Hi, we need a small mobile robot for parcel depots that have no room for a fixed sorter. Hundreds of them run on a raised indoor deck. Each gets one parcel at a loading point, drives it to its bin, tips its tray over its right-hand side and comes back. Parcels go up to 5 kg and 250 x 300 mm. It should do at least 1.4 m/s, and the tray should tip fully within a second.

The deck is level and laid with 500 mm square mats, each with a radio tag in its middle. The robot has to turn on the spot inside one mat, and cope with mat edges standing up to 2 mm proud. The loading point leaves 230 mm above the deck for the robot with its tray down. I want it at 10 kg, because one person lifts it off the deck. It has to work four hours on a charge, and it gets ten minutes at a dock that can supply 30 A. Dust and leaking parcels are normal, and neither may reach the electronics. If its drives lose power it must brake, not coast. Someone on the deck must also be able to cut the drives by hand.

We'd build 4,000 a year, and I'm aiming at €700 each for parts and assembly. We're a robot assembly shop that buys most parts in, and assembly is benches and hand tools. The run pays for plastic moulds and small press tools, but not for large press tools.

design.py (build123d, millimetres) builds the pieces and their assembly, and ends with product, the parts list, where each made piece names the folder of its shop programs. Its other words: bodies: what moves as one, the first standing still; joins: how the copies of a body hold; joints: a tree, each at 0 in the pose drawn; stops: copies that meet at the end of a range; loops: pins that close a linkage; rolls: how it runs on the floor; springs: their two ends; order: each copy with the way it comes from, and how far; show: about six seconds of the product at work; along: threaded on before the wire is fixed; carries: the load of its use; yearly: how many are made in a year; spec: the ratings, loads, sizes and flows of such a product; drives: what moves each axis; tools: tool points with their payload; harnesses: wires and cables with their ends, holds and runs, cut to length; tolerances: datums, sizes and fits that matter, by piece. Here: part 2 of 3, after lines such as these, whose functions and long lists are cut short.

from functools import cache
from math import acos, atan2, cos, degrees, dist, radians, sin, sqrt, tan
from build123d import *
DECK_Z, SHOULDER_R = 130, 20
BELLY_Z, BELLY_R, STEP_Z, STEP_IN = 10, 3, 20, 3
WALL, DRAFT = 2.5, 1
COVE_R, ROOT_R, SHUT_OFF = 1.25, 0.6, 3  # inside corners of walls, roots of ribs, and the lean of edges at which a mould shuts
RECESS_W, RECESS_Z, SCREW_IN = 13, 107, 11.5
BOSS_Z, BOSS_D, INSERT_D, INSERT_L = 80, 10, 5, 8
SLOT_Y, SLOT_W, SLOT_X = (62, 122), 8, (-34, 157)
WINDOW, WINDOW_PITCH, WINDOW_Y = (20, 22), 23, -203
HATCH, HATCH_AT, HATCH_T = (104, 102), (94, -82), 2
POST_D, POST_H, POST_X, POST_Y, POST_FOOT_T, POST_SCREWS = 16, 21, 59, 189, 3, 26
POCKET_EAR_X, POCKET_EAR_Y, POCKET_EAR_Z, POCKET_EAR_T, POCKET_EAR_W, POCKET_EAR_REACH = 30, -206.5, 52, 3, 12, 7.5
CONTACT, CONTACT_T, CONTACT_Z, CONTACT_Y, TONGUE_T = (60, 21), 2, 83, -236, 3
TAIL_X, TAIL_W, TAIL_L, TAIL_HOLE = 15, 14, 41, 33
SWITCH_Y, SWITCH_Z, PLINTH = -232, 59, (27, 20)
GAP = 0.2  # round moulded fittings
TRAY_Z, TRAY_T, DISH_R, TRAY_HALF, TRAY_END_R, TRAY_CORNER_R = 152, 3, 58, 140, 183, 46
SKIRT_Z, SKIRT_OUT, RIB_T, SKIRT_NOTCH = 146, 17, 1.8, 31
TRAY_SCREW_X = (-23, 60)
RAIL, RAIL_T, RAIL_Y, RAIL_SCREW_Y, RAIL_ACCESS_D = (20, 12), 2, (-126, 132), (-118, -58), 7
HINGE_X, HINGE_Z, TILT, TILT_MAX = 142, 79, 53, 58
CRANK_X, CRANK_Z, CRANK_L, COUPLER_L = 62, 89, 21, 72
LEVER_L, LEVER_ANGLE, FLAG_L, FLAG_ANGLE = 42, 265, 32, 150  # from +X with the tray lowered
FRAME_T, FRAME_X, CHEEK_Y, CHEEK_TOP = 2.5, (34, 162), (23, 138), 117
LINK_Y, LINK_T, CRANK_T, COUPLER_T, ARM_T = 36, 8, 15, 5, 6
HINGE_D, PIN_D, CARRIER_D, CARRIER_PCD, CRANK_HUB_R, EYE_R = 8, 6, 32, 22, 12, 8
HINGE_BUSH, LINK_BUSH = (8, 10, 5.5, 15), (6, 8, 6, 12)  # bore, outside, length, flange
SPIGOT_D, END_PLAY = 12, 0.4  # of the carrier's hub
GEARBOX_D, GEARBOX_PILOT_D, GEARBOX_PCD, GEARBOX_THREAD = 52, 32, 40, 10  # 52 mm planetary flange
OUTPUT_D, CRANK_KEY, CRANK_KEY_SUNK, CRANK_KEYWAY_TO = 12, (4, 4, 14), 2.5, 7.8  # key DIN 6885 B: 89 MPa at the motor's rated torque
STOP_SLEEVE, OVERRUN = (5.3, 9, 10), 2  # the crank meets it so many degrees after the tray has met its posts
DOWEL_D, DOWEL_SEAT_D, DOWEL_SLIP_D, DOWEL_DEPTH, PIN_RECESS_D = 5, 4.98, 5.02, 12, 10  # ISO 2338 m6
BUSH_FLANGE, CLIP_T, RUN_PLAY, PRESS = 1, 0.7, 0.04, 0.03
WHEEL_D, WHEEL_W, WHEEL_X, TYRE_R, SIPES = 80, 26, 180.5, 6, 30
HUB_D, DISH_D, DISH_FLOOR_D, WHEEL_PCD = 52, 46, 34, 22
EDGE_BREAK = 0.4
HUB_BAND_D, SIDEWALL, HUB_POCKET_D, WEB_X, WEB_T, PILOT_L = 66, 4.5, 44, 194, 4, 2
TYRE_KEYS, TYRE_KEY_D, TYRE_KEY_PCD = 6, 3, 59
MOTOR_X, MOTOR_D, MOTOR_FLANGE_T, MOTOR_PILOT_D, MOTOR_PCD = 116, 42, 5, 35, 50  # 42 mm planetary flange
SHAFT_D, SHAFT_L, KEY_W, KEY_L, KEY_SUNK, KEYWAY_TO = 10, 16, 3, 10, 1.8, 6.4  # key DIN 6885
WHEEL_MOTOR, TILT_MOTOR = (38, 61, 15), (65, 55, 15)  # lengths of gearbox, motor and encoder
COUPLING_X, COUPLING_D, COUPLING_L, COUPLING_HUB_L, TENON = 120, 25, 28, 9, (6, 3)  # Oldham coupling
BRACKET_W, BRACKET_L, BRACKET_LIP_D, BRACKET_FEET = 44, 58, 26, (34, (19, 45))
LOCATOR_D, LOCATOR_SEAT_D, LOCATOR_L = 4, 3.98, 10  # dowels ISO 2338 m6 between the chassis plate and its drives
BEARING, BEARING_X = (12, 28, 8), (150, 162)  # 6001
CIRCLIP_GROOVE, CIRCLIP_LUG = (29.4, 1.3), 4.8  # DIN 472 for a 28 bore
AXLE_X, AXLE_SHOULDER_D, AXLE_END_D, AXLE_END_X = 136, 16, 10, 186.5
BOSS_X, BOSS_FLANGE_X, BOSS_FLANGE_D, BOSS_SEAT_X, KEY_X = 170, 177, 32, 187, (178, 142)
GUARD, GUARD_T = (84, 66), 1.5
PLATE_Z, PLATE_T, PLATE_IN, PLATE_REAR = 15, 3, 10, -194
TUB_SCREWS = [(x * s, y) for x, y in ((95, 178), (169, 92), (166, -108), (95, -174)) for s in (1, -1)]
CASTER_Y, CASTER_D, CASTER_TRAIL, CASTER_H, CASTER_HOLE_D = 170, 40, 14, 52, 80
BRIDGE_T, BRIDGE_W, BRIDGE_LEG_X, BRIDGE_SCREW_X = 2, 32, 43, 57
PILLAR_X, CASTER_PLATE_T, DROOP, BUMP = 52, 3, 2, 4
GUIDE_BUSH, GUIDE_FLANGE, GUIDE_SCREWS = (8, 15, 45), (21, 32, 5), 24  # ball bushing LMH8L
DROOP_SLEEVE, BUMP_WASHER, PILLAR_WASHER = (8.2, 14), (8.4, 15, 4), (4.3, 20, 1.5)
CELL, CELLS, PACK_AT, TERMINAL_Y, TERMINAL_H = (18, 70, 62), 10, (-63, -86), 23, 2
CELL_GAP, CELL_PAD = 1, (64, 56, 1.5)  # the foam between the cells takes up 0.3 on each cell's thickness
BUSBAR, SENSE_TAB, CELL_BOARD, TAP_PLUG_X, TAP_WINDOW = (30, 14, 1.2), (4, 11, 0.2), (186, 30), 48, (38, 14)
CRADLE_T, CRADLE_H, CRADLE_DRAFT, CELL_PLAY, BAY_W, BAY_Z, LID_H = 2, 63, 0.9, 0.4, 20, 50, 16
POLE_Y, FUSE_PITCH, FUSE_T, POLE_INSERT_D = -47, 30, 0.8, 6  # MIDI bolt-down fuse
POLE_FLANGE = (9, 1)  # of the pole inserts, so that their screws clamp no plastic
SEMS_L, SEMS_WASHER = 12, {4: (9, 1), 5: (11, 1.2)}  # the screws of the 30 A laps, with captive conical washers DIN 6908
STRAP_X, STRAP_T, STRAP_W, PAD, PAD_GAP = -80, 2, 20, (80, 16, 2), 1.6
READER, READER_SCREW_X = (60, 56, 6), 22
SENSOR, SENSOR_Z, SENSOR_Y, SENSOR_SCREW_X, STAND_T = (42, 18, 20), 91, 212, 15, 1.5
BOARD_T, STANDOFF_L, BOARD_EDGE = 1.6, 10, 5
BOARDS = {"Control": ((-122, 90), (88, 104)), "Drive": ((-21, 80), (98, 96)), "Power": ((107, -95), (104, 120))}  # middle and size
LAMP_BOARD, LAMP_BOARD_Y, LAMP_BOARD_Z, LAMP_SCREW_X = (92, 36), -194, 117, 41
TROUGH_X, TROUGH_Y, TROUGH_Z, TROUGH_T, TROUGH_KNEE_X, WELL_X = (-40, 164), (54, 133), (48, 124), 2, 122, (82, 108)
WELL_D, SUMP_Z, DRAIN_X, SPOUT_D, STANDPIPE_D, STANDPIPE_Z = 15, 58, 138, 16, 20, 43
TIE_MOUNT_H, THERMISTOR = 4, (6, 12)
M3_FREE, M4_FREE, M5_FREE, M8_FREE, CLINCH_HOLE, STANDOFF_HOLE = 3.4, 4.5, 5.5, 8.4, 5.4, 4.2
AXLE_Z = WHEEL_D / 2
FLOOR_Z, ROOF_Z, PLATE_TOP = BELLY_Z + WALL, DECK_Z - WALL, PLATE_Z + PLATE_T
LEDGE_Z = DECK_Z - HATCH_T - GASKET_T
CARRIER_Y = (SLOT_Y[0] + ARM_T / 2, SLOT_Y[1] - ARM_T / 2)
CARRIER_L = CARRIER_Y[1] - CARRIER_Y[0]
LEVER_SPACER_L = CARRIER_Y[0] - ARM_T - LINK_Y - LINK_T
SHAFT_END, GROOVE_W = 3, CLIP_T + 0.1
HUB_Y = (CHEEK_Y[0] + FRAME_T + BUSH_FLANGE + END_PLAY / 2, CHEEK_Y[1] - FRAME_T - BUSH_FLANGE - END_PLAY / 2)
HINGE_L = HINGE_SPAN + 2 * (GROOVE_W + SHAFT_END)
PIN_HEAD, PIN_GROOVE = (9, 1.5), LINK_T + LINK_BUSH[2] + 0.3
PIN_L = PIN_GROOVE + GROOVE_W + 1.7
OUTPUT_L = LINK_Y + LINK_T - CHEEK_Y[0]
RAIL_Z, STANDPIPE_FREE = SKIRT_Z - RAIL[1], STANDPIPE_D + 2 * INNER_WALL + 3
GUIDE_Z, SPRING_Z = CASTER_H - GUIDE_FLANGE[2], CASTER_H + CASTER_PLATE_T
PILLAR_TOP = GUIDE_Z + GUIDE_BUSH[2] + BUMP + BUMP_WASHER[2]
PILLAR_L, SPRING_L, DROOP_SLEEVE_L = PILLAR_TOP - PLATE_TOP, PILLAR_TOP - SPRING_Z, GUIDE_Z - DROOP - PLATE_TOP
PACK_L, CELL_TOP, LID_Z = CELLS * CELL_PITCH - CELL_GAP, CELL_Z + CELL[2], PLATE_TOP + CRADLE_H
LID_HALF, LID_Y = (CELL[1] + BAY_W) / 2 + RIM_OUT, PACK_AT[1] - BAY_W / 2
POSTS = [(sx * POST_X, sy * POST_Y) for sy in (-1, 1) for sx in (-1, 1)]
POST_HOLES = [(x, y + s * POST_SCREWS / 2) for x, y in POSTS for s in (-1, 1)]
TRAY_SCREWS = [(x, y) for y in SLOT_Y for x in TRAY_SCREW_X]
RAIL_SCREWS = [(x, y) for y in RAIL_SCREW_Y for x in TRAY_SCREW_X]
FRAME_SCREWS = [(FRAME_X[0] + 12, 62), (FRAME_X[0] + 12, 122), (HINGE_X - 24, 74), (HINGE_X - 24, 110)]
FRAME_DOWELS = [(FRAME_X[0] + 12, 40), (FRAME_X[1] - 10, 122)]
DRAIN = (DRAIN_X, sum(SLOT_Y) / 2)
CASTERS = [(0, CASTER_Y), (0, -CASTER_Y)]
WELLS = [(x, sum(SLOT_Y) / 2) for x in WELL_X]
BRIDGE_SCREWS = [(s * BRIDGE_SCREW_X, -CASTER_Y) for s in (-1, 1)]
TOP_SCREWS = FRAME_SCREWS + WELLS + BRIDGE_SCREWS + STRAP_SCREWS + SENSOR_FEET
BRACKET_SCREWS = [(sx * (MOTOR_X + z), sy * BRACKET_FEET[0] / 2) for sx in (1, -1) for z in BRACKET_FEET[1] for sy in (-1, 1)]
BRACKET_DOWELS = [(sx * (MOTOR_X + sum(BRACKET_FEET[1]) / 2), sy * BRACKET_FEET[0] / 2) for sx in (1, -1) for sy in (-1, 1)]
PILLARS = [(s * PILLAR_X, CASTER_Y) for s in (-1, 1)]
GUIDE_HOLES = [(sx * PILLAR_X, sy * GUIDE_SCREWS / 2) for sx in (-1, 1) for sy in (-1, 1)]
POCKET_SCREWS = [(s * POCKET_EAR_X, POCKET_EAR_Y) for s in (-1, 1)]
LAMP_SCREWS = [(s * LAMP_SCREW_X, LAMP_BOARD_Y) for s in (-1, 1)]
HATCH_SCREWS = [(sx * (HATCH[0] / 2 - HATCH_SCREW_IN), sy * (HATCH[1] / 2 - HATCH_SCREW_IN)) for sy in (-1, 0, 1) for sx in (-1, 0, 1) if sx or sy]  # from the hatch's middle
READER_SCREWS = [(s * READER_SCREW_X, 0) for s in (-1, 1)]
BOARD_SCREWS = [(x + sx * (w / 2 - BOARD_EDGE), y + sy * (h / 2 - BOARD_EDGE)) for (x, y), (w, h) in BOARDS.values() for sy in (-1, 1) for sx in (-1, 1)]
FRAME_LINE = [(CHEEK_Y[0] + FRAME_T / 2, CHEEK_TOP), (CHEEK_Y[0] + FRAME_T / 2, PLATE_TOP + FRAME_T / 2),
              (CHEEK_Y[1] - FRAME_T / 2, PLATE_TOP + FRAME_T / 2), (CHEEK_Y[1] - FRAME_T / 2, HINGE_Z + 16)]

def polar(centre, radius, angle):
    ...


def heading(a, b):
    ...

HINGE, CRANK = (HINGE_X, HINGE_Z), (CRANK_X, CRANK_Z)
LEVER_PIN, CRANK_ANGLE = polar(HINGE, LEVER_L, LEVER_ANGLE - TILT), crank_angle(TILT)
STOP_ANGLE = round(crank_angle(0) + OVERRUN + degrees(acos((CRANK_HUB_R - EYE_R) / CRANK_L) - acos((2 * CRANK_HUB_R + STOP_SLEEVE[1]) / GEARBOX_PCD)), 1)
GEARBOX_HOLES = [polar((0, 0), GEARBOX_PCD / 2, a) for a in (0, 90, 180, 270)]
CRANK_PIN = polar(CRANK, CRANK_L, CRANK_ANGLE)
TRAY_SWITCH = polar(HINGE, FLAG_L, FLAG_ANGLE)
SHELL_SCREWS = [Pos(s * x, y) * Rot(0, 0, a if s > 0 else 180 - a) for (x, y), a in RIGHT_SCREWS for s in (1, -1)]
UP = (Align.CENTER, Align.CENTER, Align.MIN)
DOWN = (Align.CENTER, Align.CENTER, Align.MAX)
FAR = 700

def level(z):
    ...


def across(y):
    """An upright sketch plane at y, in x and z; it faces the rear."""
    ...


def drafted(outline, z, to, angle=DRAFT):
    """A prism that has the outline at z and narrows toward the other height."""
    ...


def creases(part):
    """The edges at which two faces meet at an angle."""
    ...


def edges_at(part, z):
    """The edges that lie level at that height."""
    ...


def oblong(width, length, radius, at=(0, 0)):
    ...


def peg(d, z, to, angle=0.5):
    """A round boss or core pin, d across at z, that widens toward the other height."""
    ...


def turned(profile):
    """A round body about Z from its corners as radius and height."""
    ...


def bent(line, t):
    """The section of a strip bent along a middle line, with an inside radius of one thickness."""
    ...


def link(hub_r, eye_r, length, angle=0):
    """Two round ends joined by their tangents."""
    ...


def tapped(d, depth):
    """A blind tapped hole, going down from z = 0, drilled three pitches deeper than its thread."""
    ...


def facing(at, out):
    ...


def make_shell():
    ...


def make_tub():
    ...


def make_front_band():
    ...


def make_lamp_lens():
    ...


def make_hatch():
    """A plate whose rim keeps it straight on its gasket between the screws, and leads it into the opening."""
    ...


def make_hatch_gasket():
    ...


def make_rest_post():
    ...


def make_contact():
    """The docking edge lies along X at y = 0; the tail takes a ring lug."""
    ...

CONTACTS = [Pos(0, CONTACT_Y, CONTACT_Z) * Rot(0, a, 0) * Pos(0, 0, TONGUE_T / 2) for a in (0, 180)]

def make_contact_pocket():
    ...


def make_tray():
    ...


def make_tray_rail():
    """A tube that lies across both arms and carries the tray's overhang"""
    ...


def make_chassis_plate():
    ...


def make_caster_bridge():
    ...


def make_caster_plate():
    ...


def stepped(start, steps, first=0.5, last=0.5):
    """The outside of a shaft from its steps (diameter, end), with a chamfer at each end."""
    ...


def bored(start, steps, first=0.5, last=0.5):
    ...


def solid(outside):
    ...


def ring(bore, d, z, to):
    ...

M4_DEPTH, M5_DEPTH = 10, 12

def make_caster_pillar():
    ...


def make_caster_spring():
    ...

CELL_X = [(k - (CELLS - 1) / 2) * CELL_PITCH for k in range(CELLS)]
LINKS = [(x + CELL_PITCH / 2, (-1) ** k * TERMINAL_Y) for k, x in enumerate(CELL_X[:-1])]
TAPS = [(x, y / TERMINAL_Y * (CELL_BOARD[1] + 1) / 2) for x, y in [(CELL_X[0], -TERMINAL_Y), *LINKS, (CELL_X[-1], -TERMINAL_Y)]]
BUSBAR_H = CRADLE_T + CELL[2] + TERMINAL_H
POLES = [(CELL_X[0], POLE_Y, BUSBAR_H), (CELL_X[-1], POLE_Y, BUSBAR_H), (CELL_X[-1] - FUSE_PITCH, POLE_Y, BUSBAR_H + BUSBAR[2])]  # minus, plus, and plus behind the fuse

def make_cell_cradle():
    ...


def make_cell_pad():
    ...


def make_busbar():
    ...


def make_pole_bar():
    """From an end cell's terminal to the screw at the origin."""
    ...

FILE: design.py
# ---------------------------------------------------------------- wheel drive; Z is the axle, +Y is up
MOTOR_HOLES = [polar((0, 0), MOTOR_PCD / 2, a) for a in (45, 135, 225, 315)]
LIP_Z, CIRCLIP_Z = BEARING_X[0] - MOTOR_X, BEARING_X[1] + BEARING[2] - MOTOR_X
BRACKET_BORE = bored(0, [(MOTOR_PILOT_D, 3), (COUPLING_D + 3, LIP_Z - 2), (BRACKET_LIP_D, LIP_Z), (BEARING[1], BRACKET_L)])
BRACKET_FOOT_HOLES = [(s * BRACKET_FEET[0] / 2, -BRACKET_W / 2, z) for z in BRACKET_FEET[1] for s in (-1, 1)]
BRACKET_DOWEL_HOLES = [(s * BRACKET_FEET[0] / 2, -BRACKET_W / 2, sum(BRACKET_FEET[1]) / 2) for s in (-1, 1)]
FOOT_DEPTH = 9


def dowel_seat(d, depth):
    return turned([(0, 0), (d / 2, 0), (d / 2, -depth), (0, -depth - 0.3 * d)])


def bracket_section():
    """The extruded section: a square, fluted on three sides."""
    half = BRACKET_W / 2
    flute = [(half, -half + 1), (half, -8), (half - 3.5, -4), (half - 3.5, 4), (half, 8), (half, half - 1)]
    return [*flute, *[(-y, x) for x, y in flute], *[(-x, -y) for x, y in flute], (-half + 1, -half), (half - 1, -half)]


def make_bearing_bracket():
    with BuildPart() as bracket:
        with BuildSketch():
            Polygon(*bracket_section(), align=None)
        extrude(amount=BRACKET_L)
        add([solid(BRACKET_BORE), ring(BRACKET_LIP_D, CIRCLIP_GROOVE[0], CIRCLIP_Z, CIRCLIP_Z + CIRCLIP_GROOVE[1])], mode=Mode.SUBTRACT)
        with Locations(Rot(180, 0, 0)), Locations(*MOTOR_HOLES):
            add(tapped(4, FOOT_DEPTH), mode=Mode.SUBTRACT)
        with Locations((0, 0, BRACKET_L)), Locations(*MOTOR_HOLES[:2]):
            add(tapped(4, FOOT_DEPTH), mode=Mode.SUBTRACT)
        with Locations(*[facing(at, (0, -1, 0)) for at in BRACKET_FOOT_HOLES]):
            add(tapped(5, FOOT_DEPTH), mode=Mode.SUBTRACT)
        with Locations(*[facing(at, (0, -1, 0)) for at in BRACKET_DOWEL_HOLES]):
            add(dowel_seat(LOCATOR_SEAT_D, FOOT_DEPTH), mode=Mode.SUBTRACT)
    return bracket.part


JOURNAL_D, JOURNAL_END_X = BEARING[0] + 0.01, BOSS_X - 0.4  # k6; it ends short, so that the end screw clamps both inner rings and their spacer
AXLE = stepped(AXLE_X, [(AXLE_END_D - 0.02, COUPLING_X + COUPLING_L), (AXLE_SHOULDER_D, BEARING_X[0]), (JOURNAL_D, JOURNAL_END_X), (AXLE_END_D - 0.02, AXLE_END_X)])
AXLE[6:7] = [(JOURNAL_D / 2, JOURNAL_END_X - 0.6), (JOURNAL_D / 2 - 0.3, JOURNAL_END_X)]  # lead-in for the bearings


def keyseat(z, depth=KEY_W):
    """The seat of a parallel key on the +X side of a 10 mm shaft."""
    with BuildPart() as seat:
        with BuildSketch(Plane.YZ.offset(SHAFT_D / 2 - KEY_SUNK)), Locations((0, z)):
            SlotOverall(KEY_L, KEY_W, rotation=90)
        extrude(amount=depth)
    return seat.part


def make_axle():
    with BuildPart() as axle:
        add(solid(AXLE))
        add([keyseat(x) for x in KEY_X], mode=Mode.SUBTRACT)
        with Locations((0, 0, AXLE_END_X)):
            add(tapped(4, M4_DEPTH), mode=Mode.SUBTRACT)
    return axle.part


SPACER_L = BEARING_X[1] - BEARING_X[0] - BEARING[2]
SPACER, SPACER_BORE = stepped(0, [(AXLE_SHOULDER_D + 0.5, SPACER_L)], 0.3, 0.3), BEARING[0] + 0.2


def make_bearing_spacer():
    with BuildPart() as spacer:
        add(solid(SPACER))
        Hole(SPACER_BORE / 2, FAR)
    return spacer.part


WHEEL_BOSS = stepped(BOSS_X, [(AXLE_SHOULDER_D, BOSS_FLANGE_X), (BOSS_FLANGE_D - 0.05, WEB_X)])
WHEEL_BOSS_BORE = bored(BOSS_X, [(AXLE_END_D, BOSS_SEAT_X), (13, WEB_X)], 0.3)
WHEEL_HOLES = [polar((0, 0), WHEEL_PCD / 2, a) for a in (0, 120, 240)]


def make_wheel_boss():
    with BuildPart() as boss:
        add(turned(WHEEL_BOSS + WHEEL_BOSS_BORE[::-1]))
        Box(KEYWAY_TO, KEY_W, FAR, align=(Align.MIN, Align.CENTER, Align.MIN), mode=Mode.SUBTRACT)
        with Locations((0, 0, WEB_X)), Locations(*WHEEL_HOLES):
            add(tapped(4, M4_DEPTH), mode=Mode.SUBTRACT)
    return boss.part


WHEEL_OUT = WHEEL_X + WHEEL_W
HUB = stepped(WHEEL_X, [(HUB_D, WHEEL_X + SIDEWALL), (HUB_BAND_D, WHEEL_OUT - SIDEWALL), (HUB_D, WHEEL_OUT)])
HUB_BACK = [(HUB_POCKET_D / 2 + 0.5, WHEEL_X), (HUB_POCKET_D / 2, WHEEL_X + 0.5), (HUB_POCKET_D / 2, WEB_X - PILOT_L), (BOSS_FLANGE_D / 2 + 0.5, WEB_X - PILOT_L),
            (BOSS_FLANGE_D / 2, WEB_X - PILOT_L + 0.5), (BOSS_FLANGE_D / 2, WEB_X)]
TYRE_KEY_HOLES = [polar((0, 0), TYRE_KEY_PCD / 2, 360 * k / TYRE_KEYS) for k in range(TYRE_KEYS)]
HUB_DISH = [(DISH_FLOOR_D / 2, WEB_X + WEB_T), (DISH_D / 2 - 1, WHEEL_OUT - 4), (DISH_D / 2, WHEEL_OUT - EDGE_BREAK), (DISH_D / 2 + EDGE_BREAK, WHEEL_OUT)]


def hub_skin():
    """The hub's outside. The tyre flows through the holes in its band, which key it"""
    with BuildPart() as hub:
        add(solid(HUB))
        with Locations(*TYRE_KEY_HOLES):
            Hole(TYRE_KEY_D / 2, FAR)
    return hub.part


def make_wheel_hub():
    with BuildPart() as hub:
        add(hub_skin())
        add([solid(HUB_BACK), solid(HUB_DISH)], mode=Mode.SUBTRACT)
        with Locations(*WHEEL_HOLES):
            Hole(M4_FREE / 2, FAR)
    return hub.part


def tyre_skin():
    with BuildPart() as tyre:
        with Locations((0, 0, WHEEL_X + WHEEL_W / 2)):
            Cylinder(WHEEL_D / 2, WHEEL_W - 1)
        fillet(tyre.edges().filter_by(GeomType.CIRCLE), TYRE_R)
        with Locations((0, 0, WHEEL_X), (0, 0, WHEEL_OUT)), PolarLocations(WHEEL_D / 2, SIPES, 180 / SIPES):
            Box(2.4, 1.2, 2 * TYRE_R + 3, mode=Mode.SUBTRACT)
    return tyre.part


def make_tyre():
    with BuildPart() as tyre:
        add(tyre_skin())
        add(hub_skin(), mode=Mode.SUBTRACT)
    return tyre.part


def make_wheel_guard():
    with BuildPart() as guard:
        with BuildSketch():
            add(oblong(*GUARD, 3, (0, FLOOR_Z + 1 + GUARD[1] / 2 - AXLE_Z)))
            Circle(AXLE_SHOULDER_D / 2 + 1, mode=Mode.SUBTRACT)
            with Locations(*MOTOR_HOLES[:2]):
                Circle(M4_FREE / 2, mode=Mode.SUBTRACT)
        extrude(amount=GUARD_T)
    return guard.part


# ---------------------------------------------------------------- tilt drive
CARRIER_HOLES = [polar((0, 0), CARRIER_PCD / 2, a) for a in (30, 150, 270)]
DOWEL_AT = (0, CARRIER_PCD / 2)
ARM_TOP = RAIL_Z - HINGE_Z
ARM_HOLES = [(x - HINGE_X, ARM_TOP, ARM_T / 2) for x in TRAY_SCREW_X]
ARM_THREAD = 10.5
LEVER_EYE, MAGNET_AT, MAGNET = polar((0, 0), LEVER_L, LEVER_ANGLE), polar((0, 0), FLAG_L, FLAG_ANGLE), (6, 3)


def make_tilt_frame():
    with BuildPart() as frame:
        extrude(Plane.YZ.offset(FRAME_X[0]) * bent(FRAME_LINE, FRAME_T), FRAME_X[1] - FRAME_X[0], dir=(1, 0, 0))
        # the front cheek only carries the hinge
        with BuildSketch(across(CHEEK_Y[1])):
            Polygon((FRAME_X[0], PLATE_TOP + 18), (HINGE_X - 16, HINGE_Z + 16), (FRAME_X[0], HINGE_Z + 16), align=None)
        extrude(amount=FRAME_T, mode=Mode.SUBTRACT)
        with Locations(across(CHEEK_Y[0])):
            with Locations(HINGE):
                Hole(HINGE_BUSH[1] / 2, FAR)
            with Locations(TRAY_SWITCH):
                Hole(M8_FREE / 2, 5)
            with Locations(Pos(*CRANK) * Rot(0, 0, STOP_ANGLE)):
                Hole(GEARBOX_PILOT_D / 2 + 0.1, 5)
                with Locations(*GEARBOX_HOLES):
                    Hole(STOP_SLEEVE[0] / 2, 5)
        for d, places in ((M4_FREE, FRAME_SCREWS + WELLS), (LOCATOR_D + GAP, FRAME_DOWELS), (STANDPIPE_FREE, [DRAIN])):
            with Locations(*places):
                Hole(d / 2, FAR)
    return frame.part


def make_arm():
    """A closed plate, so that it draws no finger into its slot."""
    tip, heel, hub_r = ARM_HOLES[0][0] - 7, ARM_HOLES[1][0] + RAIL[0] / 2, CARRIER_D / 2 + 3
    with BuildPart() as arm:
        with BuildSketch():
            with BuildLine():
                hub = CenterArc((0, 0), hub_r, 246, 187)
                FilletPolyline(hub @ 1, (-39, 32), (heel, ARM_TOP), (tip, ARM_TOP), (tip, ARM_TOP - 14), hub @ 0, radius=2)
            make_face()
            Circle(SPIGOT_D / 2, mode=Mode.SUBTRACT)
            with Locations(DOWEL_AT):
                Circle(DOWEL_SLIP_D / 2, mode=Mode.SUBTRACT)
            with Locations(*CARRIER_HOLES):
                Circle(M5_FREE / 2, mode=Mode.SUBTRACT)
        extrude(amount=ARM_T, dir=(0, 0, 1))
        with Locations(*[facing(at, (0, 1, 0)) for at in ARM_HOLES]):
            add(tapped(4, ARM_THREAD), mode=Mode.SUBTRACT)
    return arm.part


HUB_ENDS = [CARRIER_Y[1] - y for y in HUB_Y[::-1]]
CARRIER_HUB = stepped(HUB_ENDS[0], [(SPIGOT_D - RUN_PLAY, 0), (CARRIER_D - 0.5, CARRIER_L), (SPIGOT_D - RUN_PLAY, HUB_ENDS[1])], 0.3, 0.3)
CARRIER_BORE = bored(HUB_ENDS[0], [(HINGE_D, HUB_ENDS[1])], 0.3, 0.3)


def make_carrier_hub():
    """The carrier's one bore. Its spigots centre arms and lever, and end at the flanges of the hinge bushes."""
    with BuildPart() as hub:
        add(turned(CARRIER_HUB + CARRIER_BORE[::-1]))
        with Locations(Pos(0, 0, CARRIER_L), Rot(0, 180, 0)), Locations(*CARRIER_HOLES):
            add(tapped(5, M5_DEPTH), mode=Mode.SUBTRACT)
        with Locations(Pos(0, 0, CARRIER_L), Rot(0, 180, 0)), Locations(DOWEL_AT):
            add(dowel_seat(DOWEL_SEAT_D, DOWEL_DEPTH), mode=Mode.SUBTRACT)
        with Locations(facing((-CARRIER_D / 2, 0, CARRIER_L / 2), (-1, 0, 0))):
            Hole(2.5, CARRIER_D / 2)
    return hub.part


LEVER_SPACER = stepped(0, [(CARRIER_D - 0.5, LEVER_SPACER_L)])


def make_lever_spacer():
    with BuildPart() as spacer:
        add(solid(LEVER_SPACER))
        Hole(SPIGOT_D / 2, FAR)
        with Locations(DOWEL_AT):
            Hole(DOWEL_SLIP_D / 2, FAR)
        with Locations(*CARRIER_HOLES):
            Hole(M5_FREE / 2, FAR)
    return spacer.part


def make_lever():
    with BuildPart() as lever:
        with BuildSketch():
            add([link(CARRIER_D / 2 + 1, EYE_R, LEVER_L, LEVER_ANGLE), link(10, 7, FLAG_L, FLAG_ANGLE)])
            Circle(SPIGOT_D / 2, mode=Mode.SUBTRACT)
            with Locations(DOWEL_AT):
                Circle(DOWEL_SLIP_D / 2, mode=Mode.SUBTRACT)
            with Locations(*CARRIER_HOLES):
                Circle(M5_FREE / 2, mode=Mode.SUBTRACT)
            with Locations(LEVER_EYE):
                Circle(PIN_D / 2, mode=Mode.SUBTRACT)
            with Locations(MAGNET_AT):
                Circle(MAGNET[0] / 2 + 0.05, mode=Mode.SUBTRACT)
        extrude(amount=LINK_T, dir=(0, 0, 1))
    return lever.part


def make_crank():
    with BuildPart() as crank:
        with BuildSketch():
            add(link(CRANK_HUB_R, EYE_R, CRANK_L, 90))
            Rectangle(CRANK_KEYWAY_TO, CRANK_KEY[1], align=(Align.MIN, Align.CENTER), mode=Mode.SUBTRACT)
            with Locations((0, CRANK_L)):
                Circle(PIN_D / 2, mode=Mode.SUBTRACT)
        extrude(amount=CRANK_T, dir=(0, 0, 1))
        with Locations(Rot(180, 0, 0)):
            CounterSinkHole(OUTPUT_D / 2, OUTPUT_D / 2 + 0.5, CRANK_T, 90)
        with Locations((0, CRANK_L, LINK_T)):
            Cylinder(PIN_RECESS_D / 2, CRANK_T, align=UP, mode=Mode.SUBTRACT)
        with Locations(facing((CRANK_HUB_R, 0, CRANK_T / 2), (1, 0, 0))):
            Hole(2, CRANK_HUB_R)
    return crank.part


def make_coupler():
    with BuildPart() as coupler:
        with BuildSketch():
            SlotCenterPoint((COUPLER_L / 2, 0), (0, 0), 2 * EYE_R)
            with Locations((0, 0), (COUPLER_L, 0)):
                Circle(LINK_BUSH[1] / 2, mode=Mode.SUBTRACT)
        extrude(amount=COUPLER_T)
    return coupler.part


LINK_PIN = stepped(-PIN_HEAD[1], [(PIN_HEAD[0], 0), (PIN_D + PRESS, LINK_T - 0.2), (PIN_D - RUN_PLAY, PIN_L)], 0.1)
LINK_PIN[4] = (LINK_PIN[4][0], LINK_T - 1)  # lead-in to the press seat
PIN_GROOVE_D, HINGE_GROOVE_D = 5, 6  # DIN 6799
HINGE_SHAFT = stepped(0, [(HINGE_D - RUN_PLAY, HINGE_L)])


def make_link_pin():
    with BuildPart() as pin:
        add(solid(LINK_PIN))
        add(ring(PIN_GROOVE_D, 2 * PIN_D, PIN_GROOVE, PIN_GROOVE + GROOVE_W), mode=Mode.SUBTRACT)
    return pin.part


def make_hinge_shaft():
    with BuildPart() as shaft:
        add(solid(HINGE_SHAFT))
        add([ring(HINGE_GROOVE_D, 2 * HINGE_D, z, z + GROOVE_W) for z in (SHAFT_END, HINGE_L - SHAFT_END - GROOVE_W)], mode=Mode.SUBTRACT)
    return shaft.part


def trough_skin(depth=0):
    (x0, x1), (y0, y1), (z0, z1) = TROUGH_X, TROUGH_Y, TROUGH_Z
    with BuildPart() as skin:
        with BuildSketch(across(y1)) as side:
            Polygon((x0, z1 - 10 + depth), (TROUGH_KNEE_X, z0 + depth), (x1, z0 + depth), (x1, z1), (x0, z1), align=None)
            fillet(side.vertices().sort_by_distance((TROUGH_KNEE_X, z0))[0], 10)
        extrude(amount=y1 - y0)
        add(drafted(oblong(x1 - x0 - 2 * depth, y1 - y0 - 2 * depth, 4 - depth, ((x0 + x1) / 2, (y0 + y1) / 2)), z1, z0 - 1), mode=Mode.INTERSECT)
        fillet(creases(skin) - edges_at(skin, z1), COVE_R + TROUGH_T - depth)
        with Locations(*WELLS):
            add(peg(WELL_D - 2 * depth, PLATE_TOP + FRAME_T + depth, z1, DRAFT))
        with Locations(DRAIN):
            add(peg(SPOUT_D - 2 * depth, STANDPIPE_Z + 1, z0 + 3, DRAFT))
        fillet(edges_at(skin, PLATE_TOP + FRAME_T + depth), COVE_R)
        if not depth:
            fillet([edge for face in skin.faces() for edge in face.inner_wires().edges()], COVE_R)
    return skin.part


def over_sump():
    """Under the hinge the walls are low, so that the trough slides out beneath the carrier."""
    return drafted(oblong(100, FAR, 0, (TROUGH_KNEE_X + 52, 0)), SUMP_Z, DECK_Z, -3)


def make_dirt_trough():
    fall = (TROUGH_Z[1] - 10 - TROUGH_Z[0]) / (TROUGH_KNEE_X - TROUGH_X[0])
    with BuildPart() as trough:
        add(trough_skin())
        add([trough_skin(TROUGH_T), over_sump()], mode=Mode.SUBTRACT)
        # collars lead the dirt past the screws' wells
        for x, y in WELLS:
            top = TROUGH_Z[0] + (TROUGH_KNEE_X - x) * fall + 11
            mouth = WELL_D + 2 * (top - PLATE_TOP) * tan(radians(DRAFT))
            collar = peg(mouth - 1, top, TROUGH_Z[0]) - peg(WELL_D - 2 * TROUGH_T, PLATE_TOP + FRAME_T + TROUGH_T, top, DRAFT)
            add(Pos(x, y) * collar & trough_skin(TROUGH_T / 2))
        slope = trough.faces().filter_by(lambda face: face.normal_at().Z > 0.5).sort_by(SortBy.AREA)[-1]
        fillet(slope.inner_wires().edges(), COVE_R)
        with Locations(*WELLS):
            Hole(M4_FREE / 2, FAR)
    return trough.part


# ---------------------------------------------------------------- bare circuit boards
def board_holes(size):
    return [(sx * (size[0] / 2 - BOARD_EDGE), sy * (size[1] / 2 - BOARD_EDGE)) for sy in (-1, 1) for sx in (-1, 1)]


LAMP_HOLES = [(x, 0) for x, _ in LAMP_SCREWS]
BOARD_CORNER_R, AERIAL_AT = 3, (-28, 46)


def bare_board(size, holes, more=()):
    with BuildPart() as board:
        extrude(oblong(*size, BOARD_CORNER_R), BOARD_T)
        with Locations(*holes):
            Hole(1.6)
        for at, d in more:
            with Locations(at):
                Hole(d / 2)
    return board.part


def make_control_board():
    return bare_board(BOARDS["Control"][1], board_holes(BOARDS["Control"][1]), [(AERIAL_AT, 1.2)])


def make_drive_board():
    return bare_board(BOARDS["Drive"][1], board_holes(BOARDS["Drive"][1]))


def make_power_board():
    return bare_board(BOARDS["Power"][1], board_holes(BOARDS["Power"][1]))


def make_cell_board():
    with BuildPart() as board:
        extrude(oblong(*CELL_BOARD, BOARD_CORNER_R), BOARD_T)
    return board.part


def make_lamp_board():
    return bare_board(LAMP_BOARD, LAMP_HOLES)


# ---------------------------------------------------------------- bought units, to their outside sizes
def lead_outlets(lengths):
    """Where the phase leads leave a gearmotor, and the mouth of its encoder's socket."""
    return [(0, MOTOR_D / 2 + 1, -lengths[0] - lengths[1] + 8), (0, MOTOR_D / 2 + 1, -sum(lengths) + 7)]


def gearmotor(lengths, gearbox_d, pilot_d):
    """The round case of gearbox, motor and encoder, with its outlets."""
    gearbox, motor, encoder = lengths
    r, gear_r, pilot_r = MOTOR_D / 2, gearbox_d / 2 - 0.2, pilot_d / 2 - 0.02
    with BuildPart() as case:
        add(solid([(r - 2, -gearbox - motor - encoder), (r - 1, -gearbox - motor), (r - 0.2, -gearbox - motor), (r - 0.2, -gearbox - 1), (r - 1, -gearbox),
                   (gear_r, -gearbox + 1), (gear_r, 0), (pilot_r, 0), (pilot_r, 2)]))
        grommet, encoder_socket = [Pos(*at) * Rot(-90, 0, 0) for at in lead_outlets(lengths)]
        with Locations(grommet):
            Cylinder(4, 4, align=DOWN)
        with Locations(encoder_socket):  # JST PH, 5 pins
            Box(13.4, 6, 6, align=DOWN)
            Box(12, 4.7, 4.6, align=DOWN, mode=Mode.SUBTRACT)
    return case.part


def output_room(d):
    return solid([(9.1, -12.1), (9.1, -5.9), (d / 2 + 0.05, -5.9), (d / 2 + 0.05, 2)])


OUTPUT_KEY_Z, OUTPUT_SHOULDER_D = SHAFT_L - 1 - KEY_L / 2, OUTPUT_D + 3


def make_wheel_gearmotor():
    with BuildPart() as case:
        extrude(oblong(MOTOR_D, MOTOR_D, 2), -MOTOR_FLANGE_T)
        with Locations(*MOTOR_HOLES):
            Hole(2.15)
        add(gearmotor(WHEEL_MOTOR, MOTOR_D, MOTOR_PILOT_D))
        add(output_room(SHAFT_D), mode=Mode.SUBTRACT)
    return case.part


def make_tilt_gearmotor():
    with BuildPart() as case:
        add(gearmotor(TILT_MOTOR, GEARBOX_D, GEARBOX_PILOT_D))
        add(output_room(OUTPUT_SHOULDER_D), mode=Mode.SUBTRACT)
        with Locations(*GEARBOX_HOLES):
            Hole(2.5, GEARBOX_THREAD)
    return case.part


def make_wheel_motor_shaft():
    with BuildPart() as shaft:
        add(solid(stepped(-12, [(18, -6), (SHAFT_D - 0.02, SHAFT_L)])))
        add(keyseat(OUTPUT_KEY_Z), mode=Mode.SUBTRACT)
    return shaft.part


def make_crank_key():
    with BuildPart() as key:
        with Locations((OUTPUT_D / 2 - CRANK_KEY_SUNK, 0, OUTPUT_L)):
            Box(*CRANK_KEY, align=(Align.MIN, Align.CENTER, Align.MAX))
    return key.part


def make_tilt_motor_shaft():
    with BuildPart() as shaft:
        add(solid(stepped(-12, [(18, -6), (OUTPUT_SHOULDER_D, OUTPUT_L - CRANK_T), (OUTPUT_D - 0.02, OUTPUT_L)])))
        add(make_crank_key(), mode=Mode.SUBTRACT)
    return shaft.part

def make_coupling_hub():
    with BuildPart() as hub:
        Cylinder(COUPLING_D / 2, COUPLING_HUB_L + TENON[1], align=UP)
        with Locations(Pos(0, 0, COUPLING_HUB_L) * Rot(0, 0, 45)), GridLocations(0, COUPLING_D + TENON[0], 1, 2):
            Box(COUPLING_D, COUPLING_D, TENON[1], align=UP, mode=Mode.SUBTRACT)
        Hole(SHAFT_D / 2)
        Box(KEYWAY_TO, KEY_W, FAR, align=(Align.MIN, Align.CENTER, Align.MIN), mode=Mode.SUBTRACT)
        with Locations(facing((0, COUPLING_D / 2, COUPLING_HUB_L / 2), (0, 1, 0))):
            Hole(2, COUPLING_D / 2)
    return hub.part


def make_coupling_disc():
    half = COUPLING_L / 2 - COUPLING_HUB_L - 0.1
    with BuildPart() as disc:
        add(ring(SHAFT_D + 4, COUPLING_D, -half, half))
        with Locations(*[Pos(0, 0, s * half) * Rot(0, 0, -45 * s) for s in (-1, 1)]):
            Box(2 * COUPLING_D, TENON[0], 2 * TENON[1], mode=Mode.SUBTRACT)
    return disc.part


def make_guide_bush():
    with BuildPart() as bush:
        Cylinder(GUIDE_FLANGE[1] / 2, GUIDE_FLANGE[2], align=UP)
        Box(*GUIDE_FLANGE, align=UP, mode=Mode.INTERSECT)
        Cylinder(GUIDE_BUSH[1] / 2, GUIDE_BUSH[2], align=UP)
        Hole(GUIDE_BUSH[0] / 2 + 0.01)
        with GridLocations(0, GUIDE_SCREWS, 1, 2):
            Hole(M3_FREE / 2)
    return bush.part


def make_caster_stem():
    top = CASTER_H + 14
    with BuildPart() as stem:
        add(solid([(8, CASTER_H - 10), (8, CASTER_H - 8), (5, CASTER_H - 8), (5, CASTER_H - 4), (12, CASTER_H - 4), (12, CASTER_H - 2), (10, CASTER_H), (4, CASTER_H), (4, top)]))
        with BuildSketch(level(top)):  # a key holds it while its nut is tightened
            RegularPolygon(2, 6, major_radius=False)
        extrude(amount=-4, mode=Mode.SUBTRACT)
    return stem.part


def make_caster_fork():
    with BuildPart() as fork:
        with BuildSketch(Plane.YZ.offset(9.2), Plane.YZ.offset(-11.2)):
            Polygon((-CASTER_TRAIL - 6, CASTER_D / 2 - 5), (-CASTER_TRAIL + 5, CASTER_D / 2 - 5), (9, CASTER_H - 12), (9, CASTER_H - 6), (-9, CASTER_H - 6), (-CASTER_TRAIL - 6, CASTER_D / 2 + 4), align=None)
        extrude(amount=2)
        add(ring(10.1, 30, CASTER_H - 7.95, CASTER_H - 4.05))
        with Locations((0, -CASTER_TRAIL, CASTER_D / 2)):
            Cylinder(2.5, 24, rotation=(0, 90, 0))
    return fork.part


def make_caster_wheel():
    with BuildPart() as wheel:
        Cylinder(CASTER_D / 2, 18)
        fillet(wheel.edges().filter_by(GeomType.CIRCLE), 4)
        Hole(2.55)
    return wheel.part


def make_cell():
    with BuildPart() as cell:
        extrude(oblong(*CELL[:2], 2), CELL[2])
        fillet(edges_at(cell, 0), 1)  # a deep-drawn can
        with Locations((0, 0, CELL[2])), GridLocations(0, 2 * TERMINAL_Y, 1, 2):
            Box(10, 12, TERMINAL_H, align=UP)
    return cell.part


def make_main_fuse():
    with BuildPart() as fuse:
        extrude(oblong(FUSE_PITCH + 11, 12, 2), FUSE_T)
        Box(15, 12, 8)
        with GridLocations(FUSE_PITCH, 0, 2, 1):
            Hole(M5_FREE / 2)
    return fuse.part


def make_sense_tab():
    return extrude(oblong(*SENSE_TAB[:2], 0.5), SENSE_TAB[2])


def make_floor_reader():
    with BuildPart() as reader:
        extrude(oblong(*READER[:2], 3), READER[2])
        with Locations(*READER_SCREWS):
            Hole(1.5)
    return reader.part


def make_obstacle_sensor():
    with BuildPart() as sensor:
        extrude(oblong(SENSOR[0], SENSOR[2], 4), SENSOR[1])
        with Locations((0, 0, SENSOR[1])), GridLocations(18, 0, 2, 1):
            Cylinder(6.5, 2, align=UP)
        with GridLocations(2 * SENSOR_SCREW_X, 0, 2, 1):
            Hole(1.5, 6)
    return sensor.part


TRAY_SWITCH_L, TRAY_SWITCH_GAP = 30, 1.5


def make_tray_switch():
    return solid(stepped(-TRAY_SWITCH_L, [(8, 0)]))


def make_main_switch():
    with BuildPart() as switch:
        Box(21, 15, 2, align=UP)
        Box(19, 12.7, 11, align=DOWN)
        with GridLocations(7, 0, 2, 1):
            Box(0.8, 4.8, 17, align=DOWN)
        with BuildSketch(Plane.XZ):
            Polygon((-8.3, 2), (8.3, 2), (8.3, 5), (-8.3, 3), align=None)
        extrude(amount=5, both=True)
    return switch.part


def make_aerial():
    return solid([(0.5, -2.5), (0.5, 0), (1.2, 0), (1.2, 2), (2.75, 3), (2.75, 24)])


def make_tie_mount():
    with BuildPart() as mount:
        extrude(oblong(12, 12, 1.5), 1.2)
        Box(9, 5, TIE_MOUNT_H, align=UP)
        with Locations((0, 0, 1.2)):
            Box(4, 5, 1.6, align=UP, mode=Mode.SUBTRACT)
    return mount.part


def make_thermistor():
    return extrude(oblong(*THERMISTOR, 0.8), PAD_GAP)


# ---------------------------------------------------------------- standard parts
def socket_screw(d, length, head, key):
    """A screw from its head's outline, with a hexagon socket."""
    with BuildPart() as screw:
        add(solid([(0.39 * d, -length), (d / 2, 0.12 * d - length), *head]))
        with BuildSketch(level(head[-1][1])):
            RegularPolygon(key / 2, 6, major_radius=False)
        extrude(amount=-0.4 * d, mode=Mode.SUBTRACT)
    return screw.part


def cap_screw(d, length):
    return socket_screw(d, length, [(d / 2, 0), (0.75 * d + 0.5, 0), (0.75 * d + 0.5, d)], d - 1)


def button_screw(d, length):
    return socket_screw(d, length, [(d / 2, 0), (0.95 * d, 0), (0.95 * d, 0.1 * d), (0.75 * d, 0.35 * d), (0.42 * d, 0.55 * d)], (d + 1) / 2)


def sems_screw(d):
    """A button screw on its captive conical washer, which is drawn pressed flat."""
    washer_d, t = SEMS_WASHER[d]
    with BuildPart() as screw:
        Cylinder(washer_d / 2, t, align=UP)
        with Locations((0, 0, t)):
            add(button_screw(d, SEMS_L))
    return screw.part


def countersunk_screw(d, length):
    return socket_screw(d, length, [(d / 2, -0.62 * d), (1.12 * d, 0)], (d + 1) / 2)


def set_screw(d, length):
    return socket_screw(d, length, [(d / 2, 0)], d / 2)


def tapping_screw(length=9.5):
    with BuildPart() as screw:
        add(solid([(0.3, -length), (1.45, 2.3 - length), (1.45, 0), (2.75, 0), (2.75, 1.4), (1.8, 2.4)]))
        with Locations((0, 0, 2.4)), PolarLocations(0, 2, angular_range=180):
            Box(3, 0.7, 2.4, mode=Mode.SUBTRACT)
    return screw.part


def hex_nut(d, flats, height):
    with BuildPart() as nut:
        with BuildSketch():
            RegularPolygon(flats / 2, 6, major_radius=False)
            Circle(d / 2, mode=Mode.SUBTRACT)
        extrude(amount=height)
    return nut.part


def dowel(length, d=DOWEL_D):
    return solid(stepped(0, [(d, length)], d / 10, d / 10))


def clinch_nut():
    return turned([(2, -0.9), (CLINCH_HOLE / 2, -0.9), (CLINCH_HOLE / 2, 0), (3.95, 0), (3.95, 2), (2, 2)])


def flanged_insert():
    """Drawn at the size of its hole; the knurl, 0.4 larger, melts into the boss"""
    with BuildPart() as insert:
        Cylinder(POLE_FLANGE[0] / 2, POLE_FLANGE[1], align=DOWN)
        Cylinder(POLE_INSERT_D / 2, POLE_FLANGE[1] + INSERT_L, align=DOWN)
        Hole(2.5)
    return insert.part


def flanged_bush(bore, d, length, flange):
    return turned([(bore / 2, -BUSH_FLANGE), (flange / 2, -BUSH_FLANGE), (flange / 2, 0), ((d + PRESS) / 2, 0), ((d + PRESS) / 2, length - BUSH_FLANGE), (bore / 2, length - BUSH_FLANGE)])


def open_ring(bore, d, t, mouth):
    with BuildPart() as clip:
        add(ring(bore, d, 0, t))
        Box(d, mouth, t, align=(Align.MIN, Align.CENTER, Align.MIN), mode=Mode.SUBTRACT)
    return clip.part


def make_circlip():
    d, t = CIRCLIP_GROOVE[0], CIRCLIP_GROOVE[1] - 0.1
    with BuildPart() as clip:
        add(open_ring(d - 5.8, d, t, 7))
        with Locations(*[polar((0, 0), d / 2 - CIRCLIP_LUG + 2.2, a) for a in (-30, 30)]):
            Cylinder(2.2, t, align=UP)
            Hole(1)
    return clip.part


# ---------------------------------------------------------------- places
def on_axles(x):
    """The right wheel drive's place at x along its axle, and the left one's."""
    return [Rot(0, 0, a) * Plane((x, 0, AXLE_Z), x_dir=(0, 1, 0), z_dir=(1, 0, 0)).location for a in (0, 180)]


def rearward(at, y, angle=0):
    """A place in the linkage: at x and z, turned in that plane, with +Z toward the rear."""
    return across(y).location * Pos(*at) * Rot(0, 0, angle)


def forward(at, y, angle=0):
    return rearward(at, y, angle) * FLIP


def standing(points, z):
    return [Pos(x, y, z) for x, y in points]


def hanging(points, z):
    return [Pos(x, y, z) * FLIP for x, y in points]


def copies(places, piece):
    return [place * piece for place in places]


def at_y(point, y):
    return [point[0], y, point[1]]


ABOVE, BELOW, AHEAD, BEHIND, RIGHT, LEFT = (0, 0, 1), (0, 0, -1), (0, 1, 0), (0, -1, 0), (1, 0, 0), (-1, 0, 0)
FLIP = Rot(180, 0, 0)
TIPPED = Pos(HINGE_X, 0, HINGE_Z) * Rot(0, TILT, 0) * Pos(-HINGE_X, 0, -HINGE_Z)
TILT_MOTOR_PLACE = forward(CRANK, CHEEK_Y[0], STOP_ANGLE)
CRANK_PLACE = rearward(CRANK, LINK_Y + LINK_T, CRANK_ANGLE - 90)
OUTPUT_PLACE = forward(CRANK, CHEEK_Y[0], CRANK_ANGLE - 90)
CARRIER_PLACE = rearward(HINGE, CARRIER_Y[1], -TILT)
COUPLER_Y = LINK_Y + LINK_T + BUSH_FLANGE + 0.15
HINGE_Y = (sum(CHEEK_Y) - HINGE_L) / 2
COUPLING_HUBS = on_axles(COUPLING_X) + [p * FLIP for p in on_axles(COUPLING_X + COUPLING_L)]
PACK = Pos(*PACK_AT, PLATE_TOP)
BUSBAR_TOP = BUSBAR_H + BUSBAR[2]
POLE_SCREWS = [PACK * Pos(x, y, BUSBAR_TOP + t) for (x, y, _), t in zip(POLES, (0, FUSE_T, FUSE_T))]
STRAP_PLACE = Pos(STRAP_X, LID_Y) * Rot(0, 0, 90)
LUGS = [(s * TAIL_X, CONTACT_Y + TAIL_HOLE, CONTACT_Z + s * (TONGUE_T + CONTACT_T) / 2 + CONTACT_T / 2) for s in (1, -1)]
TIE_MOUNTS = {  # what each is stuck on, where, the way it faces and the way the bundle runs
    "battery": ("Cell cradle-1", (PACK_AT[0] - 25, PACK_AT[1] + POLE_Y + 2, PLATE_TOP + BAY_Z + CRADLE_T), ABOVE, RIGHT),
    "taps": ("Battery lid-1", (20, -122, LID_Z + LID_H), ABOVE, RIGHT),
    **{f"signals {k}": ("Chassis plate-1", (x, -39, PLATE_TOP), ABOVE, LEFT) for k, x in enumerate((15, -45, -105), 2)},
    "signals 1": ("Chassis plate-1", (75, -28, PLATE_TOP), ABOVE, LEFT),
    "signals 5": ("Bearing bracket-2", (-150, 14.5, AXLE_Z + BRACKET_W / 2), ABOVE, AHEAD),
    "supply": ("Cell cradle-1", (24, LID_Y + LID_HALF, 74.5), AHEAD, LEFT),
    "reader tie": ("Chassis plate-1", (-55, 24, PLATE_TOP), ABOVE, LEFT),
    "sensor 1": ("Sensor stand-1", (-25, SENSOR_Y - STAND_T, 60), BEHIND, BELOW),
    "sensor 2": ("Chassis plate-1", (-78, 170, PLATE_TOP), ABOVE, BEHIND),
    "tray tie": ("Bearing bracket-1", (135, -14.5, AXLE_Z + BRACKET_W / 2), ABOVE, BEHIND),
    "switch 1": ("Chassis plate-1", (76, -184, PLATE_TOP), ABOVE, RIGHT),
    "switch 2": ("Chassis plate-1", (126, -165, PLATE_TOP), ABOVE, RIGHT),
    "lamp tie": ("Shell-1", (120, -164, ROOF_Z), BELOW, RIGHT),
}

if __name__ == "__main__":
    assembly = Compound(children=[
        make_tub(),  # Tub-1
        make_shell(),  # Shell-1
        TIPPED * make_tray(),  # Tray-1
        make_front_band(),  # Front band-1
        Pos(*HATCH_AT, DECK_Z) * make_hatch(),  # Hatch-1
        Pos(*HATCH_AT, LEDGE_Z) * make_hatch_gasket(),  # Hatch gasket-1
        *copies([Pos(*HATCH_AT) * p for p in standing(HATCH_SCREWS, DECK_Z)], tapping_screw()),  # Hatch screw
        Pos(0, WINDOW_Y, ROOF_Z) * make_lamp_lens(),  # Lamp lens-1
        Pos(0, LAMP_BOARD_Y, LAMP_BOARD_Z) * make_lamp_board(),  # Lamp board-1
        *copies(hanging(LAMP_SCREWS, LAMP_BOARD_Z), tapping_screw()),  # Lamp screw
        *copies(standing(POSTS, DECK_Z), make_rest_post()),  # Rest post
        *copies(standing(POST_HOLES, DECK_Z + POST_FOOT_T), tapping_screw()),  # Post screw
        *copies([p * Pos(0, 0, RECESS_Z) for p in SHELL_SCREWS], button_screw(4, 35)),  # Shell screw
        *copies([p * Pos(0, 0, BOSS_Z) for p in SHELL_SCREWS] + standing(POCKET_SCREWS, POCKET_EAR_Z), ring(4, INSERT_D, -INSERT_L, 0)),  # Insert
        *copies([TIPPED * p for p in standing(TRAY_SCREWS, TRAY_Z + TRAY_T)], countersunk_screw(4, 30)),  # Tray screw
        *copies([TIPPED * Pos(x, 0, RAIL_Z + RAIL[1] / 2) for x in TRAY_SCREW_X], make_tray_rail()),  # Tray rail
        *copies([TIPPED * p for p in hanging(RAIL_SCREWS, SKIRT_Z - RAIL_T)], tapping_screw(8)),  # Rail screw

        make_contact_pocket(),  # Contact pocket-1
        *copies(CONTACTS, make_contact()),  # Contact
        *copies(standing(POCKET_SCREWS, POCKET_EAR_Z + POCKET_EAR_T), button_screw(4, 10)),  # Pocket screw
        *copies([Pos(*at) for at in LUGS], sems_screw(4)),  # Lug screw
        *copies([Pos(x, y, z - CONTACT_T) * FLIP for x, y, z in LUGS], hex_nut(4, 7, 3.2) + ring(4, 6.2, 3.2, 5)),  # Lug nut
        rearward((0, SWITCH_Z), SWITCH_Y) * make_main_switch(),  # Main switch-1
        Pos(0, 0, FLOOR_Z) * make_floor_reader(),  # Floor reader-1
        *copies(hanging(READER_SCREWS, BELLY_Z), countersunk_screw(3, 8)),  # Reader screw

        Pos(0, 0, PLATE_Z) * make_chassis_plate(),  # Chassis plate-1
        *copies(standing(TUB_SCREWS, PLATE_TOP), clinch_nut()),  # Tub nut
        *copies(hanging(TUB_SCREWS, PLATE_Z - WALL), button_screw(4, 8)),  # Tub screw
        *copies(hanging(TOP_SCREWS, PLATE_Z), clinch_nut()),  # Plate nut
        *copies(standing(BOARD_SCREWS, PLATE_Z), ring(3, STANDOFF_HOLE, 0, STANDOFF_L)),  # Standoff
        *copies(standing(BRACKET_DOWELS + FRAME_DOWELS, PLATE_Z), dowel(LOCATOR_L, LOCATOR_D)),  # Chassis dowel

        *copies(on_axles(MOTOR_X), make_bearing_bracket()),  # Bearing bracket
        *copies(hanging(BRACKET_SCREWS, PLATE_Z), button_screw(5, 10)),  # Bracket screw
        *copies(on_axles(MOTOR_X), make_wheel_gearmotor()),  # Wheel gearmotor
        *copies(on_axles(MOTOR_X), make_wheel_motor_shaft()),  # Wheel motor shaft
        *copies([p * q for p in on_axles(MOTOR_X) for q in hanging(MOTOR_HOLES, -MOTOR_FLANGE_T)], cap_screw(4, 12)),  # Wheel motor screw
        *copies(on_axles(0), make_axle()),  # Axle
        *copies(COUPLING_HUBS, make_coupling_hub()),  # Coupling hub
        *copies(on_axles(COUPLING_X + COUPLING_L / 2), make_coupling_disc()),  # Coupling disc
        *copies([p * facing((0, (SHAFT_D - 0.02) / 2 + 6, COUPLING_HUB_L / 2), (0, 1, 0)) for p in COUPLING_HUBS], set_screw(4, 6)),  # Axle set screw
        *copies(on_axles(BEARING_X[0]) + on_axles(BEARING_X[1]), ring(BEARING[0], 17.1, 0, BEARING[2])),  # Bearing inner ring
        *copies(on_axles(BEARING_X[0]) + on_axles(BEARING_X[1]), ring(17.7, BEARING[1], 0, BEARING[2])),  # Bearing outer ring
        *copies(on_axles(BEARING_X[0] + BEARING[2]), make_bearing_spacer()),  # Bearing spacer
        *copies(on_axles(MOTOR_X + CIRCLIP_Z + 0.05), make_circlip()),  # Circlip
        *copies([p for x in (*KEY_X, MOTOR_X + OUTPUT_KEY_Z) for p in on_axles(x)], keyseat(0)),  # Key
        *copies(on_axles(0), make_wheel_boss()),  # Wheel boss
        *copies(on_axles(BOSS_SEAT_X), ring(4.3, 12, 0, 1)),  # Axle washer
        *copies(on_axles(BOSS_SEAT_X + 1), cap_screw(4, 10)),  # Axle screw
        *copies(on_axles(MOTOR_X + BRACKET_L), make_wheel_guard()),  # Wheel guard
        *copies([p * q for p in on_axles(MOTOR_X + BRACKET_L) for q in standing(MOTOR_HOLES[:2], GUARD_T)], button_screw(4, 8)),  # Guard screw
        *copies(on_axles(0), make_wheel_hub()),  # Wheel hub
        *copies(on_axles(0), make_tyre()),  # Tyre
        *copies([p * q for p in on_axles(WEB_X) for q in standing(WHEEL_HOLES, WEB_T)], cap_screw(4, 12)),  # Wheel screw

        *copies(standing(CASTERS, 0), make_caster_stem()),  # Caster stem
        *copies(standing(CASTERS, 0), make_caster_fork()),  # Caster fork
        *copies([facing((x, y - CASTER_TRAIL, CASTER_D / 2), (1, 0, 0)) for x, y in CASTERS], make_caster_wheel()),  # Caster wheel
        *copies([Pos(*at, CASTER_H + t) for at, t in zip(CASTERS, (CASTER_PLATE_T, BRIDGE_T))], hex_nut(8, 13, 6.8) + ring(8, 11.5, 6.8, 9.2)),  # Caster nut
        Pos(0, -CASTER_Y) * make_caster_bridge(),  # Caster bridge-1
        *copies(standing(BRIDGE_SCREWS, PLATE_TOP + BRIDGE_T), button_screw(4, 8)),  # Bridge screw
        Pos(0, CASTER_Y, CASTER_H) * make_caster_plate(),  # Caster plate-1
        *copies(standing(PILLARS, GUIDE_Z), make_guide_bush()),  # Guide bush
        *copies([Pos(0, CASTER_Y) * p for p in hanging(GUIDE_HOLES, GUIDE_Z)], button_screw(3, 8)),  # Guide screw
        *copies(standing(PILLARS, PLATE_TOP), make_caster_pillar()),  # Caster pillar
        *copies(standing(PILLARS, PLATE_TOP), ring(*DROOP_SLEEVE, 0, DROOP_SLEEVE_L)),  # Droop sleeve
        *copies(standing(PILLARS, SPRING_Z), make_caster_spring()),  # Caster spring
        *copies(hanging(PILLARS, PILLAR_TOP), ring(*BUMP_WASHER[:2], 0, BUMP_WASHER[2])),  # Bump washer
        *copies(standing(PILLARS, PILLAR_TOP), ring(*PILLAR_WASHER[:2], 0, PILLAR_WASHER[2])),  # Pillar washer
        *copies(hanging(PILLARS, PLATE_Z) + standing(PILLARS, PILLAR_TOP + PILLAR_WASHER[2]), button_screw(4, 10)),  # Pillar screw

        make_tilt_frame(),  # Tilt frame-1
        *copies(standing(FRAME_SCREWS, PLATE_TOP + FRAME_T), button_screw(4, 8)),  # Frame screw
        TILT_MOTOR_PLACE * make_tilt_gearmotor(),  # Tilt gearmotor-1
        OUTPUT_PLACE * make_tilt_motor_shaft(),  # Tilt motor shaft-1
        *copies([TILT_MOTOR_PLACE * p for p in standing(GEARBOX_HOLES[1:], FRAME_T)], button_screw(5, 10)),  # Tilt motor screw
        TILT_MOTOR_PLACE * Pos(*GEARBOX_HOLES[0], FRAME_T) * ring(*STOP_SLEEVE[:2], 0, STOP_SLEEVE[2]),  # Stop sleeve-1
        TILT_MOTOR_PLACE * Pos(*GEARBOX_HOLES[0], FRAME_T + STOP_SLEEVE[2]) * cap_screw(5, 20),  # Stop screw-1
        CRANK_PLACE * make_crank(),  # Crank-1
        OUTPUT_PLACE * make_crank_key(),  # Crank key-1
        CRANK_PLACE * facing((OUTPUT_D / 2 - CRANK_KEY_SUNK + CRANK_KEY[0] + 5, 0, CRANK_T / 2), (1, 0, 0)) * set_screw(4, 5),  # Crank set screw-1
        rearward(CRANK_PIN, COUPLER_Y + COUPLER_T, heading(CRANK_PIN, LEVER_PIN)) * make_coupler(),  # Coupler-1
        *copies([forward(at, COUPLER_Y) for at in (CRANK_PIN, LEVER_PIN)], flanged_bush(*LINK_BUSH)),  # Link bush
        *copies([forward(at, LINK_Y) for at in (CRANK_PIN, LEVER_PIN)], make_link_pin()),  # Link pin
        *copies([forward(at, LINK_Y + PIN_GROOVE + 0.05, 90) for at in (CRANK_PIN, LEVER_PIN)], open_ring(PIN_GROOVE_D, 11, CLIP_T, 4.1)),  # Pin clip
        rearward(HINGE, LINK_Y + LINK_T, -TILT) * make_lever(),  # Lever-1
        rearward(HINGE, LINK_Y + MAGNET[1], -TILT) * Pos(*MAGNET_AT) * peg(MAGNET[0], 0, MAGNET[1], 0),  # Magnet-1
        rearward(HINGE, CARRIER_Y[0] - ARM_T, -TILT) * make_lever_spacer(),  # Lever spacer-1
        *copies([rearward(HINGE, y + ARM_T / 2, -TILT) for y in SLOT_Y], make_arm()),  # Arm
        CARRIER_PLACE * make_carrier_hub(),  # Carrier hub-1
        CARRIER_PLACE * facing((-(HINGE_D - RUN_PLAY) / 2 - 10, 0, CARRIER_L / 2), (-1, 0, 0)) * set_screw(5, 10),  # Hinge set screw-1
        *copies([CARRIER_PLACE * p for p in standing(CARRIER_HOLES, CARRIER_Y[1] - LINK_Y)], button_screw(5, 40)),  # Lever screw
        *copies([CARRIER_PLACE * p for p in hanging(CARRIER_HOLES, -ARM_T)], button_screw(5, 16)),  # Arm screw
        CARRIER_PLACE * Pos(*DOWEL_AT, CARRIER_Y[1] - LINK_Y) * FLIP * dowel(40),  # Lever dowel-1
        CARRIER_PLACE * Pos(*DOWEL_AT, -ARM_T) * dowel(16),  # Arm dowel-1
        forward(HINGE, HINGE_Y) * make_hinge_shaft(),  # Hinge shaft-1
        *copies([rearward(HINGE, CHEEK_Y[0] + FRAME_T), forward(HINGE, CHEEK_Y[1] - FRAME_T)], flanged_bush(*HINGE_BUSH)),  # Hinge bush
        *copies([forward(HINGE, HINGE_Y + SHAFT_END + 0.05, -90), rearward(HINGE, HINGE_Y + HINGE_L - SHAFT_END - 0.05, -90)], open_ring(HINGE_GROOVE_D, 12, CLIP_T, 5.2)),  # Hinge clip
        forward(TRAY_SWITCH, LINK_Y - TRAY_SWITCH_GAP) * make_tray_switch(),  # Tray switch-1
        *copies([rearward(TRAY_SWITCH, CHEEK_Y[0]), forward(TRAY_SWITCH, CHEEK_Y[0] + FRAME_T)], hex_nut(8, 13, 4)),  # Switch nut
        make_dirt_trough(),  # Dirt trough-1
        *copies(standing(WELLS, PLATE_TOP + FRAME_T + TROUGH_T), button_screw(4, 10)),  # Trough screw

        PACK * make_cell_cradle(),  # Cell cradle-1
        *copies([PACK * Pos(x, 0, CRADLE_T) * Rot(0, 0, 180 * k) for k, x in enumerate(CELL_X)], make_cell()),  # Cell
        *copies([PACK * Pos(x - CELL_PAD[2] / 2, 0, CRADLE_T + CELL[2] / 2) * Plane.YZ.location for x, _ in LINKS], make_cell_pad()),  # Cell pad
        *copies([PACK * p for p in standing(LINKS, BUSBAR_H)], make_busbar()),  # Busbar
        *copies([PACK * Pos(*at) for at in POLES[:2]], make_pole_bar()),  # Pole bar
        *copies([PACK * Pos(*at) for at in POLES], flanged_insert()),  # Pole insert
        PACK * Pos(*POLES[2]) * Pos(FUSE_PITCH / 2, 0) * make_main_fuse(),  # Main fuse-1
        *copies(POLE_SCREWS, sems_screw(5)),  # Pole screw
        PACK * Pos(0, 0, BUSBAR_TOP - BOARD_T) * make_cell_board(),  # Cell board-1
        *copies([PACK * p for p in standing(TAPS, BUSBAR_TOP)], make_sense_tab()),  # Sense tab
        PACK * Pos(CELL_X[4], 0, CRADLE_T + CELL[2]) * make_thermistor(),  # Thermistor-1
